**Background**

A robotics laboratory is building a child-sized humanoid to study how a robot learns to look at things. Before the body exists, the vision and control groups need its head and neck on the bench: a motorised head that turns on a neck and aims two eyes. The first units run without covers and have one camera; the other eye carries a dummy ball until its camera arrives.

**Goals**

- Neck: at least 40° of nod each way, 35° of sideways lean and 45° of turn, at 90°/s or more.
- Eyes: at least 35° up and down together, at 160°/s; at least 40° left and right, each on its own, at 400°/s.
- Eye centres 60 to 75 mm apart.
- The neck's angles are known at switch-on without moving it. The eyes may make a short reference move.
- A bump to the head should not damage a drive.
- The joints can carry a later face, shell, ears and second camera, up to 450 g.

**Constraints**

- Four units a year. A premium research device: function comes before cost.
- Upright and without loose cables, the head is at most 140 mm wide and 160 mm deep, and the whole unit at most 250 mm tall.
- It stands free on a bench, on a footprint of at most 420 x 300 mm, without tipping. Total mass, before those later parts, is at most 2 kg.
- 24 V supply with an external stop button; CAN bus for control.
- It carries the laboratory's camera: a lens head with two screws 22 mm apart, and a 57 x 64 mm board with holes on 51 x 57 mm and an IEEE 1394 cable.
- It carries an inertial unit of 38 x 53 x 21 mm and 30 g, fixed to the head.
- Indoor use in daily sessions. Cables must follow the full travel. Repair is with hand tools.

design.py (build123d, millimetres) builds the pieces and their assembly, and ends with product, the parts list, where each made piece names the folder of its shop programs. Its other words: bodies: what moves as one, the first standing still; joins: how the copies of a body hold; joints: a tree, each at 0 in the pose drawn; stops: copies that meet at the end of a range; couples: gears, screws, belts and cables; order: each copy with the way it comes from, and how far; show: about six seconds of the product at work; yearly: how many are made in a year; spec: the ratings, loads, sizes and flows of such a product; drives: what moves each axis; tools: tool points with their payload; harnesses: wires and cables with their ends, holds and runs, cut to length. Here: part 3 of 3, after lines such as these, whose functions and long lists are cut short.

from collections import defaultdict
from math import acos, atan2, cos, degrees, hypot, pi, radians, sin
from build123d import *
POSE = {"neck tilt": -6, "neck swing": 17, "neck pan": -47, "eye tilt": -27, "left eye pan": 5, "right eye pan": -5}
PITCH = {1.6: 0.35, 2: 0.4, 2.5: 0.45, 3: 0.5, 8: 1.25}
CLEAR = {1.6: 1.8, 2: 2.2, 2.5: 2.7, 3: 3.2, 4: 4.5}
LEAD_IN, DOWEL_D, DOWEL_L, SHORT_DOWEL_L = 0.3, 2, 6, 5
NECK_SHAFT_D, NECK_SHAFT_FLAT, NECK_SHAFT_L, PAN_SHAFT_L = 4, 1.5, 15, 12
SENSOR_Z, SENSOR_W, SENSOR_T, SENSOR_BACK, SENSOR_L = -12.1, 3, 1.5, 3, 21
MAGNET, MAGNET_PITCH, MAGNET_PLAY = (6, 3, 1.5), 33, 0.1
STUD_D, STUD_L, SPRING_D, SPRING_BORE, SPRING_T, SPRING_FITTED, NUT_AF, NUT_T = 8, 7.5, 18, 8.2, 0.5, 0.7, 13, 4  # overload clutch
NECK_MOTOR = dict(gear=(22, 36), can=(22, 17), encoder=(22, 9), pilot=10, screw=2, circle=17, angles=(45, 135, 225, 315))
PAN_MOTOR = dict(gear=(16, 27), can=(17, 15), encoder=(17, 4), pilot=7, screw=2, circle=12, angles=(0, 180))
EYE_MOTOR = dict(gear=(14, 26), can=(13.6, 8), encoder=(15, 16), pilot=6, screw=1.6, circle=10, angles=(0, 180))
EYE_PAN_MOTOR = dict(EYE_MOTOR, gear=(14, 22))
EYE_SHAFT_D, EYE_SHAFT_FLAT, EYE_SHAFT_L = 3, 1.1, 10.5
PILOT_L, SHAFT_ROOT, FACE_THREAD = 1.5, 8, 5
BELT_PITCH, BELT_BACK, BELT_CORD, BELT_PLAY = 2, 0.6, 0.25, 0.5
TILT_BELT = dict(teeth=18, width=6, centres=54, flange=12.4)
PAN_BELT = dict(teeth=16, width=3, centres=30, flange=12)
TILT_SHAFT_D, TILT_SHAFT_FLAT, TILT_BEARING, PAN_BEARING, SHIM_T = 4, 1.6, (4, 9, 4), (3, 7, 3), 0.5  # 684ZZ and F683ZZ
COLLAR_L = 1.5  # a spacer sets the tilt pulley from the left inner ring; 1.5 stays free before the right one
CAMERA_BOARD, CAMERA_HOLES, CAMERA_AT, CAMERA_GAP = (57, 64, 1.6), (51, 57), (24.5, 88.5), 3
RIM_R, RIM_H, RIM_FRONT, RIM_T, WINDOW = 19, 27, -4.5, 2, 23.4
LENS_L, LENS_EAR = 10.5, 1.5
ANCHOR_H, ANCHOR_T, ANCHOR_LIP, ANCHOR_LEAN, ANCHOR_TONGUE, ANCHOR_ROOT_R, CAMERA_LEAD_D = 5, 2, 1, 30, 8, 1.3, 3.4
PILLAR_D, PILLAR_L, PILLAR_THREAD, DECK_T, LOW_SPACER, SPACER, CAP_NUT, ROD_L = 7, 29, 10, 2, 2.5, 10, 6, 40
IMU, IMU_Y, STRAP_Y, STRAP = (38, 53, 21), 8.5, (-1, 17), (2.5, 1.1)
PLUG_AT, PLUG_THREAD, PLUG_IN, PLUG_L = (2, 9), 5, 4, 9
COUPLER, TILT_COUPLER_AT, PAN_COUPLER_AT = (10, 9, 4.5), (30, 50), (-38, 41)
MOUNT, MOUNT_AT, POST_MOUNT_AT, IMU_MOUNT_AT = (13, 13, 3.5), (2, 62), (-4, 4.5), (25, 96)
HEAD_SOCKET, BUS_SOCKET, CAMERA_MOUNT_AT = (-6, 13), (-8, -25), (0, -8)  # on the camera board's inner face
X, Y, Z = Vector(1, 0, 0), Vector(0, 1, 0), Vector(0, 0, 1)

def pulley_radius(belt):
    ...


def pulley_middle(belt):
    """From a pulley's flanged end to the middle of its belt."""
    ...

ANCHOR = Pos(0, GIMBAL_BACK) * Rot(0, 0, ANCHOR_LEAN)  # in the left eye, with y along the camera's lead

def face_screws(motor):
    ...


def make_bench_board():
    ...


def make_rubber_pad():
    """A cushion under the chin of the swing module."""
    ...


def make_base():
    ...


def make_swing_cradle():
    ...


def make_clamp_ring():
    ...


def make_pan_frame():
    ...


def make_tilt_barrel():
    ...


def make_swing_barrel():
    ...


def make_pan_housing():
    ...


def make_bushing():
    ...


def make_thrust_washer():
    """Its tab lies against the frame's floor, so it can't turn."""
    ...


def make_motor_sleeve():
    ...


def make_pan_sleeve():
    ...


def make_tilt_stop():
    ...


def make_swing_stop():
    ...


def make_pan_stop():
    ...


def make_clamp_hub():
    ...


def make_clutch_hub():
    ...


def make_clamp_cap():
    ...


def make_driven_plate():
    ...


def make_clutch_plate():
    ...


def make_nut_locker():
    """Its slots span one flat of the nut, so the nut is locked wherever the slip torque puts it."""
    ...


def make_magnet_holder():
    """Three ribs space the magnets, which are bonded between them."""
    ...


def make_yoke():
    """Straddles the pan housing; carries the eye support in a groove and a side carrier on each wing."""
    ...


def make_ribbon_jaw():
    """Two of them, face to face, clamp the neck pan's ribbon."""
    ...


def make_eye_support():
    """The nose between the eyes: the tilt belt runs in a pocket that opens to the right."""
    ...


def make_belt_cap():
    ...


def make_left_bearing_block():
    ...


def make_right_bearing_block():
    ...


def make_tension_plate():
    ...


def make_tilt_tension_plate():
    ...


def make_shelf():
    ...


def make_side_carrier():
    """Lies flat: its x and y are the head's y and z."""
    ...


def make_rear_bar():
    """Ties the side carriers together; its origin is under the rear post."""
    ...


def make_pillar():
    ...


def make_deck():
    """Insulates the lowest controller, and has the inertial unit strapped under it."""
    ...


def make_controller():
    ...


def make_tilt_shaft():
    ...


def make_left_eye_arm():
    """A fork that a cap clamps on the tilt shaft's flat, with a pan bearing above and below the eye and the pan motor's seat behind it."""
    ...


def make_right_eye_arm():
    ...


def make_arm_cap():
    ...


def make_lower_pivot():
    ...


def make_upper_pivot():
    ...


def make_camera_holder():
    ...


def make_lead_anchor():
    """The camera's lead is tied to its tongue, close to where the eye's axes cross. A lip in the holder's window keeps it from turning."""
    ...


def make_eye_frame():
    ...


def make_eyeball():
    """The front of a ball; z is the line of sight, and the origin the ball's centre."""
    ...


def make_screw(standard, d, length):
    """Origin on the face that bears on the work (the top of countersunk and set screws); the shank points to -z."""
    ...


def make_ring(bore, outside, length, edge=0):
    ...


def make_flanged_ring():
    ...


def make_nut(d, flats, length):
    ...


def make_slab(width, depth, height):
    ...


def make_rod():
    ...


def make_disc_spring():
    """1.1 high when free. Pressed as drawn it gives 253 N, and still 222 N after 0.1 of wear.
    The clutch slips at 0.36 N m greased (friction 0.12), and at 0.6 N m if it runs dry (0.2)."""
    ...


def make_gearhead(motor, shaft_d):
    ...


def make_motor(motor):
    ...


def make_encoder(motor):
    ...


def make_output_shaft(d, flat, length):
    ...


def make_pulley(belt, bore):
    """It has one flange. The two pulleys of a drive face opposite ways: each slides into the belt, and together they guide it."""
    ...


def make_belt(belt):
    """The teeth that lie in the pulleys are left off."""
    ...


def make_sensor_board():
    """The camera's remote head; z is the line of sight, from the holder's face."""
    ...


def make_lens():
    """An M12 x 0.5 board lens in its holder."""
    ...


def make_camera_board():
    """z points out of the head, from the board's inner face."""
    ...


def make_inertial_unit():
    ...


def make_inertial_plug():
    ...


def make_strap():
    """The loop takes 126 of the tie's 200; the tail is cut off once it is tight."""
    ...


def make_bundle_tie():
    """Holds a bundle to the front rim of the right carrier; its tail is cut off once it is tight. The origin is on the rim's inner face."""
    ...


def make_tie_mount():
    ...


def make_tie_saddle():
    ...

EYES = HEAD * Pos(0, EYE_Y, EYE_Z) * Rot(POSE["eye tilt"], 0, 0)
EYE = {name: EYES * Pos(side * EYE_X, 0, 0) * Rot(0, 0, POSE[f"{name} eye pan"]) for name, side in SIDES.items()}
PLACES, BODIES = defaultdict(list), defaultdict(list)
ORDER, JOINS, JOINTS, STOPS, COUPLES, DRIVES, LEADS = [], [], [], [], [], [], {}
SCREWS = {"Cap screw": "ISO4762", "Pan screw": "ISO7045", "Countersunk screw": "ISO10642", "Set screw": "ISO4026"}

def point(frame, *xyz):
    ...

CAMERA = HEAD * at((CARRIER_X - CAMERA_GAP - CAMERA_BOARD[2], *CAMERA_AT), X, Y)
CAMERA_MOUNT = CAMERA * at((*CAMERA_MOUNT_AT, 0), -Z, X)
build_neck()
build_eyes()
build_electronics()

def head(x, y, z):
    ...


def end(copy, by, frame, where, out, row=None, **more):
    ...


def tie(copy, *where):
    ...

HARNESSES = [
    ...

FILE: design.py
    {"name": "Camera head",  # a round lead of fine wires bends as easily in tilt as in pan; it flexes between its two ties
     "ends": {"h": end("Sensor board-1", "lead", EYE["left"], (1, 0, 0), Y, Z, pitch=0.3),
              "b": end("Camera head socket-1", "JST SH 12", CAMERA, (HEAD_SOCKET[0] + 3, HEAD_SOCKET[1], -1.5), X, Y)},
     "holds": {"eye": {**tie("Lead anchor-1", EYE["left"] * ANCHOR, (0, ANCHOR_TONGUE - 3, 0), Y), "after": "Pan screw M2x4-1"},
               "board": tie("Tie mount-4", CAMERA_MOUNT, (0, 0, MOUNT[2] + CAMERA_LEAD_D / 2), X)},
     "runs": [["h", 7.5, "eye"],
              {"via": ["eye", 84, point(EYES, 23, 24, 1), head(23, -14, 72), head(35, 6, 78), "board"], "cover": "braid"},
              ["board", 44, head(41, 38, 84), head(42, 38, 98), "b"]],
     "wires": [[f"CCD{pin}", f"h.{pin}", f"b.{pin}", "AWG32 PTFE flex black", 0.06] for pin in range(1, 13)]},
]

# ======================================================================== Parts list
def made(material, finish, *names, **more):
    return {name: {"folder": name.lower().replace(" ", "_"), "material": material, "finish": finish, **more} for name in names}


def bought(name, finish, material, grams, **more):
    return {"bought": name, "finish": finish, "material": material, "grams": grams, **more}


def gearmotor_parts(kind, name, motor, grams):
    taps = [{"male": False, "d": motor["screw"], "pitch": PITCH[motor["screw"]], "from": [x, y, 0], "to": [x, y, -FACE_THREAD]} for x, y in face_screws(motor)]
    return {f"{kind} gearhead": bought(name, "stainless steel", "steel", grams[0], threads=taps), f"{kind} motor": bought(name, "stainless steel", "steel", grams[1]),
            f"{kind} encoder": bought(name, "black plastic", "PA6", grams[2]), f"{kind} output": bought(name, "steel", "steel", grams[3])}


def pulley_part(belt, bore, grams):
    tap = {"male": False, "d": 2, "pitch": PITCH[2], "from": [0, pulley_radius(belt), pulley_middle(belt)], "to": [0, EYE_SHAFT_FLAT, pulley_middle(belt)]}
    return bought(f"timing pulley T2, {belt['teeth']} teeth, for a belt {belt['width']} wide, one flange, bore {bore}", "aluminium", "aluminium", grams, threads=[tap])


def belt_part(belt, grams):
    return bought(f"toothed belt {2 * belt['centres'] + belt['teeth'] * BELT_PITCH} x {belt['width']}, 2 mm pitch (T2), polyurethane with steel cords", "black rubber", "rubber", grams)


def look(*angles):
    """Joint values for angles that are counted from the upright head."""
    return {joint: angle - POSE[joint] for joint, angle in zip(POSE, angles)}


CAMERA_UNIT = "IEEE 1394 board camera 640 x 480, 30 frames a second, 12 V 2 W"
CAMERA_HEAD = "remote CCD camera head with M12 lens, 5 V 0.3 W"
PIECES = {
    **made("pine", "pine", "Bench board"),
    **made("aluminium 6061-T6", "aluminium", "Base", "Tilt barrel", "Swing cradle", "Clamp ring", "Swing barrel", "Pan frame", "Pan housing", "Tilt stop", "Swing stop",
           "Pan stop", "Driven plate", "Clutch plate", "Nut locker", "Magnet holder", "Yoke", "Eye support", "Shelf", "Left bearing block", "Right bearing block",
           "Left eye arm", "Right eye arm", "Camera holder", "Eye frame", "Tension plate", "Tilt tension plate", "Lead anchor"),
    **made("stainless steel 303", "stainless steel", "Motor sleeve", "Pan sleeve", "Clamp hub", "Clutch hub", "Clamp cap", "Arm cap", "Upper pivot", "Lower pivot"),
    **made("stainless steel 420", "stainless steel", "Tilt shaft"),
    **made("stainless spring steel 301", "stainless steel", "Thrust washer"),
    **made("phosphor bronze", "bronze", "Bushing"),
    **made("aluminium 6061-T6", "black anodised", "Side carrier"),
    **made("aluminium 5052-H32", "black anodised", "Belt cap"),
    **made("acetal (POM)", "black plastic", "Rear bar", "Deck"),
    **made("acetal (POM)", "#dde6ee plastic", "Eyeball"),
    **made("acetal (POM)", "white plastic", "Ribbon jaw"),
    **made("acetal (POM)", "white plastic", "Pillar", threads=[{"male": False, "d": 3, "pitch": PITCH[3], "from": [0, 0, z], "to": [0, 0, abs(z - PILLAR_THREAD)]} for z in (0, PILLAR_L)]),
    **made("FR4", "green plastic", "Controller"),
    **gearmotor_parts("Tilt", "DC servo motor 22 mm, 24 V 4 W, gearhead 343:1, 512-line encoder", NECK_MOTOR, (56, 40, 6, 3)),
    **gearmotor_parts("Swing", "DC servo motor 22 mm, 24 V 4 W, gearhead 245:1, 512-line encoder", NECK_MOTOR, (56, 40, 6, 3)),
    **gearmotor_parts("Pan", "DC servo motor 17 mm, 24 V 2 W, gearhead 246:1, 512-line encoder", PAN_MOTOR, (33, 17, 3, 2)),
    **gearmotor_parts("Eye tilt", "DC servo motor 13 mm, 24 V 1 W, gearhead 246:1, 400-line encoder", EYE_MOTOR, (26, 8, 7, 1)),
    **gearmotor_parts("Eye pan", "DC servo motor 13 mm, 24 V 1 W, gearhead 66:1, 400-line encoder", EYE_PAN_MOTOR, (22, 8, 7, 1)),
    "Rubber pad": bought("self-adhesive waffle rubber pad 24 x 22 x 5", "black rubber", "rubber", 3),
    "Angle sensor": bought("two-axis Hall angle sensor 3.3 V 10 mA, 20 to 160 mT along and through its strip, 360 degrees, with leads", "black plastic", "PA6", 0.3),
    "Magnet": bought("block magnet NdFeB N35 6 x 3 x 1.5, magnetised through its thickness, epoxy coated", "black paint", "steel", 0.2),
    "Lengthwise magnet": bought("block magnet NdFeB N35 6 x 3 x 1.5, magnetised along its length, nickel plated", "nickel", "steel", 0.2),
    "Disc spring": bought("disc spring 18 x 8.2 x 0.5, free height 1.1", "blackened steel", "spring steel", 0.8),
    "Clutch nut": {"bought": "ISO4035 M8"},
    "Nut M2": {"bought": "ISO4032 M2"},
    "Dowel": {"bought": "ISO2338 2x6"},
    "Short dowel": {"bought": "ISO2338 2x5"},
    "Flat screw M1.6x5": bought("countersunk screw M1.6 x 5, cross recess, DIN 965", "stainless steel", "stainless steel 304", 0.08,
                                threads=[{"male": True, "d": 1.6, "pitch": PITCH[1.6], "from": [0, 0, -0.8], "to": [0, 0, -5]}]),
    "Wood screw 4x20": {"bought": "WOOD 4x20"},
    "Post rod": {"bought": "ROD M3x40"},
    **{f"Tilt bearing {ring} ring": {"bought": "BEARING 684"} for ring in ("inner", "outer")},
    **{f"Pan bearing {ring} ring": bought("flanged ball bearing F683ZZ, 3 x 7 x 3", "steel", "steel", 0.25) for ring in ("inner", "outer")},
    "Shim": bought("shim ring 4 x 5.5 x 0.5", "steel", "steel", 0.05),
    "Shaft spacer": bought("spacer ring 4 x 5.5 x 1.5", "steel", "steel", 0.13),
    "Pulley": pulley_part(PAN_BELT, EYE_SHAFT_D, 0.8),
    "Tilt motor pulley": pulley_part(TILT_BELT, EYE_SHAFT_D, 1.5),
    "Tilt pulley": pulley_part(TILT_BELT, TILT_SHAFT_D, 1.4),
    "Tilt belt": belt_part(TILT_BELT, 1.1),
    "Pan belt": belt_part(PAN_BELT, 0.3),
    "Sensor board": bought(CAMERA_HEAD, "#0e1c14 plastic", "FR4", 2),
    "Lens": bought(CAMERA_HEAD, "black plastic", "ABS", 5),
    "Lens glass": bought(CAMERA_HEAD, "#140a1e plastic", "glass", 0.2),
    "Camera board": bought(CAMERA_UNIT, "#17483a plastic", "FR4", 16),
    "Camera processor": bought(CAMERA_UNIT, "black plastic", "PA6", 1),
    "Camera chip": bought(CAMERA_UNIT, "black plastic", "PA6", 0.2),
    "Camera header": bought(CAMERA_UNIT, "#c9bfa3 plastic", "PA6", 0.5),
    "Camera head socket": bought(CAMERA_UNIT, "#c9bfa3 plastic", "PA6", 0.5),
    "Camera bus socket": bought(CAMERA_UNIT, "nickel", "steel", 3),
    "Camera spacer": bought("nylon spacer 4 x 2.2 x 3", "white plastic", "PA6", 0.03),
    "Low spacer": bought("nylon spacer 7 x 3.2 x 2.5", "white plastic", "PA6", 0.07),
    "Spacer": bought("nylon spacer 7 x 3.2 x 10", "white plastic", "PA6", 0.35),
    "Post nut": bought("nylon hexagon spacer M3 x 6", "white plastic", "PA6", 0.2, threads=[{"male": False, "d": 3, "pitch": PITCH[3], "from": [0, 0, 0], "to": [0, 0, CAP_NUT]}]),
    "Inertial unit": bought("inertial measurement unit 38 x 53 x 21, 5 V 0.35 W", "#e8480f plastic", "ABS", 30,
                            threads=[{"male": False, "d": PLUG_THREAD, "pitch": 0.5, "from": [PLUG_AT[0], -IMU[1] / 2, PLUG_AT[1]], "to": [PLUG_AT[0], PLUG_IN + 1 - IMU[1] / 2, PLUG_AT[1]]}]),
    "Inertial plug": bought("M5 round plug, 4 pins", "black plastic", "PA6", 2, threads=[{"male": True, "d": PLUG_THREAD, "pitch": 0.5, "from": [0, 0, 0], "to": [0, 0, -PLUG_IN]}]),
    # A coupler is two PicoBlade headers back to back on a scrap of board with foam tape
    "Tilt coupler": bought("self-adhesive 6-way cable coupler", "black plastic", "PA6", 0.6),
    "Pan coupler": bought("self-adhesive 6-way cable coupler", "black plastic", "PA6", 0.6),
    "Tie mount": bought("self-adhesive cable tie mount 13 x 13", "white plastic", "PA6", 0.3),
    "Tie saddle": bought("screw-on cable tie mount 12.5 x 5 x 5.8", "black plastic", "PA6", 0.2),
    "Bundle tie": {**bought("cable tie 2.5 x 100", "black plastic", "PA6", 0.2), "flexible": True},
    "Strap": {**bought("cable tie 2.5 x 200", "black plastic", "PA6", 0.3), "flexible": True},
    **{piece: {"bought": f"{standard} {piece.split()[-1]}", "finish": "stainless steel"} for piece in PLACES for kind, standard in SCREWS.items() if piece.startswith(kind)},
}


def copies(piece, shape):
    return [place * shape for place in PLACES[piece]]


if __name__ == "__main__":
    assembly = Compound(children=[
        *copies("Bench board", make_bench_board()),  # Bench board
        *copies("Base", make_base()),  # Base
        *copies("Tilt stop", make_tilt_stop()),  # Tilt stop
        *copies("Countersunk screw M2x8", make_screw("ISO10642", 2, 8)),  # Countersunk screw M2x8
        *copies("Wood screw 4x20", make_screw("WOOD", 4, 20)),  # Wood screw 4x20
        *copies("Rubber pad", make_rubber_pad()),  # Rubber pad
        *copies("Tilt barrel", make_tilt_barrel()),  # Tilt barrel
        *copies("Bushing", make_bushing()),  # Bushing
        *copies("Motor sleeve", make_motor_sleeve()),  # Motor sleeve
        *copies("Tilt gearhead", make_gearhead(NECK_MOTOR, NECK_SHAFT_D)),  # Tilt gearhead
        *copies("Tilt motor", make_motor(NECK_MOTOR)),  # Tilt motor
        *copies("Tilt encoder", make_encoder(NECK_MOTOR)),  # Tilt encoder
        *copies("Tilt output", make_output_shaft(NECK_SHAFT_D, NECK_SHAFT_FLAT, NECK_SHAFT_L)),  # Tilt output
        *copies("Cap screw M2x10", make_screw("ISO4762", 2, 10)),  # Cap screw M2x10
        *copies("Angle sensor", make_slab(SENSOR_L, SENSOR_W, SENSOR_T)),  # Angle sensor
        *copies("Clamp hub", make_clamp_hub()),  # Clamp hub
        *copies("Clamp cap", make_clamp_cap()),  # Clamp cap
        *copies("Cap screw M2x8", make_screw("ISO4762", 2, 8)),  # Cap screw M2x8
        *copies("Driven plate", make_driven_plate()),  # Driven plate
        *copies("Magnet holder", make_magnet_holder()),  # Magnet holder
        *copies("Cap screw M1.6x6", make_screw("ISO4762", 1.6, 6)),  # Cap screw M1.6x6
        *copies("Magnet", make_slab(*MAGNET)),  # Magnet
        *copies("Lengthwise magnet", make_slab(*MAGNET)),  # Lengthwise magnet
        *copies("Cap screw M2x5", make_screw("ISO4762", 2, 5)),  # Cap screw M2x5
        *copies("Swing cradle", make_swing_cradle()),  # Swing cradle
        *copies("Swing stop", make_swing_stop()),  # Swing stop
        *copies("Countersunk screw M2x6", make_screw("ISO10642", 2, 6)),  # Countersunk screw M2x6
        *copies("Clamp ring", make_clamp_ring()),  # Clamp ring
        *copies("Countersunk screw M2.5x5", make_screw("ISO10642", 2.5, 5)),  # Countersunk screw M2.5x5
        *copies("Dowel", make_ring(0, DOWEL_D, DOWEL_L, 0.2)),  # Dowel
        *copies("Short dowel", make_ring(0, DOWEL_D, SHORT_DOWEL_L, 0.2)),  # Short dowel
        *copies("Countersunk screw M2.5x8", make_screw("ISO10642", 2.5, 8)),  # Countersunk screw M2.5x8
        *copies("Swing barrel", make_swing_barrel()),  # Swing barrel
        *copies("Swing gearhead", make_gearhead(NECK_MOTOR, NECK_SHAFT_D)),  # Swing gearhead
        *copies("Swing motor", make_motor(NECK_MOTOR)),  # Swing motor
        *copies("Swing encoder", make_encoder(NECK_MOTOR)),  # Swing encoder
        *copies("Swing output", make_output_shaft(NECK_SHAFT_D, NECK_SHAFT_FLAT, NECK_SHAFT_L)),  # Swing output
        *copies("Pan frame", make_pan_frame()),  # Pan frame
        *copies("Pan stop", make_pan_stop()),  # Pan stop
        *copies("Thrust washer", make_thrust_washer()),  # Thrust washer
        *copies("Pan housing", make_pan_housing()),  # Pan housing
        *copies("Pan sleeve", make_pan_sleeve()),  # Pan sleeve
        *copies("Pan gearhead", make_gearhead(PAN_MOTOR, NECK_SHAFT_D)),  # Pan gearhead
        *copies("Pan motor", make_motor(PAN_MOTOR)),  # Pan motor
        *copies("Pan encoder", make_encoder(PAN_MOTOR)),  # Pan encoder
        *copies("Pan output", make_output_shaft(NECK_SHAFT_D, NECK_SHAFT_FLAT, PAN_SHAFT_L)),  # Pan output
        *copies("Clutch hub", make_clutch_hub()),  # Clutch hub
        *copies("Clutch plate", make_clutch_plate()),  # Clutch plate
        *copies("Disc spring", make_disc_spring()),  # Disc spring
        *copies("Clutch nut", make_nut(STUD_D, NUT_AF, NUT_T)),  # Clutch nut
        *copies("Nut locker", make_nut_locker()),  # Nut locker
        *copies("Cap screw M1.6x4", make_screw("ISO4762", 1.6, 4)),  # Cap screw M1.6x4
        *copies("Cap screw M2x6", make_screw("ISO4762", 2, 6)),  # Cap screw M2x6
        *copies("Yoke", make_yoke()),  # Yoke
        *copies("Eye support", make_eye_support()),  # Eye support
        *copies("Countersunk screw M2.5x10", make_screw("ISO10642", 2.5, 10)),  # Countersunk screw M2.5x10
        *copies("Shelf", make_shelf()),  # Shelf
        *copies("Pillar", make_pillar()),  # Pillar
        *copies("Pan screw M3x10", make_screw("ISO7045", 3, 10)),  # Pan screw M3x10
        *copies("Left bearing block", make_left_bearing_block()),  # Left bearing block
        *copies("Tilt bearing outer ring", make_ring(5.9, *TILT_BEARING[1:], 0.2)),  # Tilt bearing outer ring
        *copies("Tilt bearing inner ring", make_ring(TILT_BEARING[0], 5.6, TILT_BEARING[2])),  # Tilt bearing inner ring
        *copies("Tilt shaft", make_tilt_shaft()),  # Tilt shaft
        *copies("Tilt pulley", make_pulley(TILT_BELT, TILT_SHAFT_D)),  # Tilt pulley
        *copies("Set screw M2x2.5", make_screw("ISO4026", 2, 2.5)),  # Set screw M2x2.5
        *copies("Shaft spacer", make_ring(TILT_SHAFT_D + 0.05, 5.5, COLLAR_L)),  # Shaft spacer
        *copies("Eye tilt gearhead", make_gearhead(EYE_MOTOR, EYE_SHAFT_D)),  # Eye tilt gearhead
        *copies("Eye tilt motor", make_motor(EYE_MOTOR)),  # Eye tilt motor
        *copies("Eye tilt encoder", make_encoder(EYE_MOTOR)),  # Eye tilt encoder
        *copies("Eye tilt output", make_output_shaft(EYE_SHAFT_D, EYE_SHAFT_FLAT, EYE_SHAFT_L)),  # Eye tilt output
        *copies("Tilt tension plate", make_tilt_tension_plate()),  # Tilt tension plate
        *copies("Flat screw M1.6x5", make_screw("DIN965", 1.6, 5)),  # Flat screw M1.6x5
        *copies("Tilt motor pulley", make_pulley(TILT_BELT, EYE_SHAFT_D)),  # Tilt motor pulley
        *copies("Tension plate", make_tension_plate()),  # Tension plate
        *copies("Cap screw M1.6x5", make_screw("ISO4762", 1.6, 5)),  # Cap screw M1.6x5
        *copies("Pulley", make_pulley(PAN_BELT, EYE_SHAFT_D)),  # Pulley
        *copies("Tilt belt", make_belt(TILT_BELT)),  # Tilt belt
        *copies("Right bearing block", make_right_bearing_block()),  # Right bearing block
        *copies("Left eye arm", make_left_eye_arm()),  # Left eye arm
        *copies("Pan bearing outer ring", make_flanged_ring()),  # Pan bearing outer ring
        *copies("Pan bearing inner ring", make_ring(PAN_BEARING[0], 4.3, PAN_BEARING[2])),  # Pan bearing inner ring
        *copies("Camera holder", make_camera_holder()),  # Camera holder
        *copies("Eye frame", make_eye_frame()),  # Eye frame
        *copies("Sensor board", make_sensor_board()),  # Sensor board
        *copies("Lens", make_lens()),  # Lens
        *copies("Lens glass", make_ring(0, 7.8, 0.5)),  # Lens glass
        *copies("Pan screw M2x6", make_screw("ISO7045", 2, 6)),  # Pan screw M2x6
        *copies("Lead anchor", make_lead_anchor()),  # Lead anchor
        *copies("Pan screw M2x4", make_screw("ISO7045", 2, 4)),  # Pan screw M2x4
        *copies("Upper pivot", make_upper_pivot()),  # Upper pivot
        *copies("Lower pivot", make_lower_pivot()),  # Lower pivot
        *copies("Eye pan gearhead", make_gearhead(EYE_PAN_MOTOR, EYE_SHAFT_D)),  # Eye pan gearhead
        *copies("Eye pan motor", make_motor(EYE_PAN_MOTOR)),  # Eye pan motor
        *copies("Eye pan encoder", make_encoder(EYE_PAN_MOTOR)),  # Eye pan encoder
        *copies("Eye pan output", make_output_shaft(EYE_SHAFT_D, EYE_SHAFT_FLAT, EYE_SHAFT_L)),  # Eye pan output
        *copies("Pan belt", make_belt(PAN_BELT)),  # Pan belt
        *copies("Shim", make_ring(TILT_SHAFT_D + 0.05, 5.5, SHIM_T)),  # Shim
        *copies("Arm cap", make_arm_cap()),  # Arm cap
        *copies("Right eye arm", make_right_eye_arm()),  # Right eye arm
        *copies("Eyeball", make_eyeball()),  # Eyeball
        *copies("Cap screw M1.6x10", make_screw("ISO4762", 1.6, 10)),  # Cap screw M1.6x10
        *copies("Belt cap", make_belt_cap()),  # Belt cap
        *copies("Pan screw M2x5", make_screw("ISO7045", 2, 5)),  # Pan screw M2x5
        *copies("Pan screw M3x4", make_screw("ISO7045", 3, 4)),  # Pan screw M3x4
        *copies("Side carrier", make_side_carrier()),  # Side carrier
        *copies("Camera spacer", make_ring(CLEAR[2], 4, CAMERA_GAP)),  # Camera spacer
        *copies("Camera processor", make_slab(14, 14, 1.4)),  # Camera processor
        *copies("Camera chip", make_slab(5, 4, 1.6)),  # Camera chip
        *copies("Camera header", make_slab(5, 17, 4)),  # Camera header
        *copies("Camera head socket", make_slab(6, 14, 3)),  # Camera head socket
        *copies("Camera bus socket", make_slab(12, 14, 6)),  # Camera bus socket
        *copies("Camera board", make_camera_board()),  # Camera board
        *copies("Pan screw M2x10", make_screw("ISO7045", 2, 10)),  # Pan screw M2x10
        *copies("Nut M2", make_nut(2, 4, 1.6)),  # Nut M2
        *copies("Pan screw M2.5x8", make_screw("ISO7045", 2.5, 8)),  # Pan screw M2.5x8
        *copies("Rear bar", make_rear_bar()),  # Rear bar
        *copies("Pan screw M3x20", make_screw("ISO7045", 3, 20)),  # Pan screw M3x20
        *copies("Tilt coupler", make_slab(*COUPLER)),  # Tilt coupler
        *copies("Pan coupler", make_slab(*COUPLER)),  # Pan coupler
        *copies("Ribbon jaw", make_ribbon_jaw()),  # Ribbon jaw
        *copies("Tie mount", make_tie_mount()),  # Tie mount
        *copies("Tie saddle", make_tie_saddle()),  # Tie saddle
        *copies("Post rod", make_rod()),  # Post rod
        *copies("Deck", make_deck()),  # Deck
        *copies("Inertial unit", make_inertial_unit()),  # Inertial unit
        *copies("Strap", make_strap()),  # Strap
        *copies("Inertial plug", make_inertial_plug()),  # Inertial plug
        *copies("Low spacer", make_ring(CLEAR[3], PILLAR_D, LOW_SPACER)),  # Low spacer
        *copies("Controller", make_controller()),  # Controller
        *copies("Spacer", make_ring(CLEAR[3], PILLAR_D, SPACER)),  # Spacer
        *copies("Post nut", make_nut(3, 6.5, CAP_NUT)),  # Post nut
        *copies("Bundle tie", make_bundle_tie()),  # Bundle tie
    ])

product = {
    "name": "Six-axis robot head and neck prototype",
    "yearly": 4,
    "pieces": PIECES,
    "bodies": BODIES,
    "joins": JOINS,
    "joints": JOINTS,
    "stops": STOPS,
    "couples": COUPLES,
    "drives": DRIVES,
    "tools": [{"on": "Lens-1", "at": point(EYE["left"], 0, RIM_FRONT - LENS_L, 0), "payload_kg": 0}],
    "harnesses": HARNESSES,
    "order": ORDER,
    "show": [
        {"move": look(0, 0, 0, 0, 0, 0), "seconds": 1.2},
        {"move": look(0, 0, 0, 20, 30, 38), "seconds": 0.6},
        {"move": look(22, -14, 40, 0, -6, 6), "seconds": 1.4},
        {"move": look(22, -14, 40, -20, -36, -30), "seconds": 0.6},
        {"move": look(-20, 0, -10, 10, -15, -8), "seconds": 1.3},
        {"move": look(*POSE.values()), "seconds": 1.1},
    ],
    "spec": {
        # An estimate: the finished head is designed for 1500 g; this unit lacks a guessed 450 g of covers, ears and second camera, and its board adds 550 g.
        "grams": 1600,
        "volts": 24,
    },
}
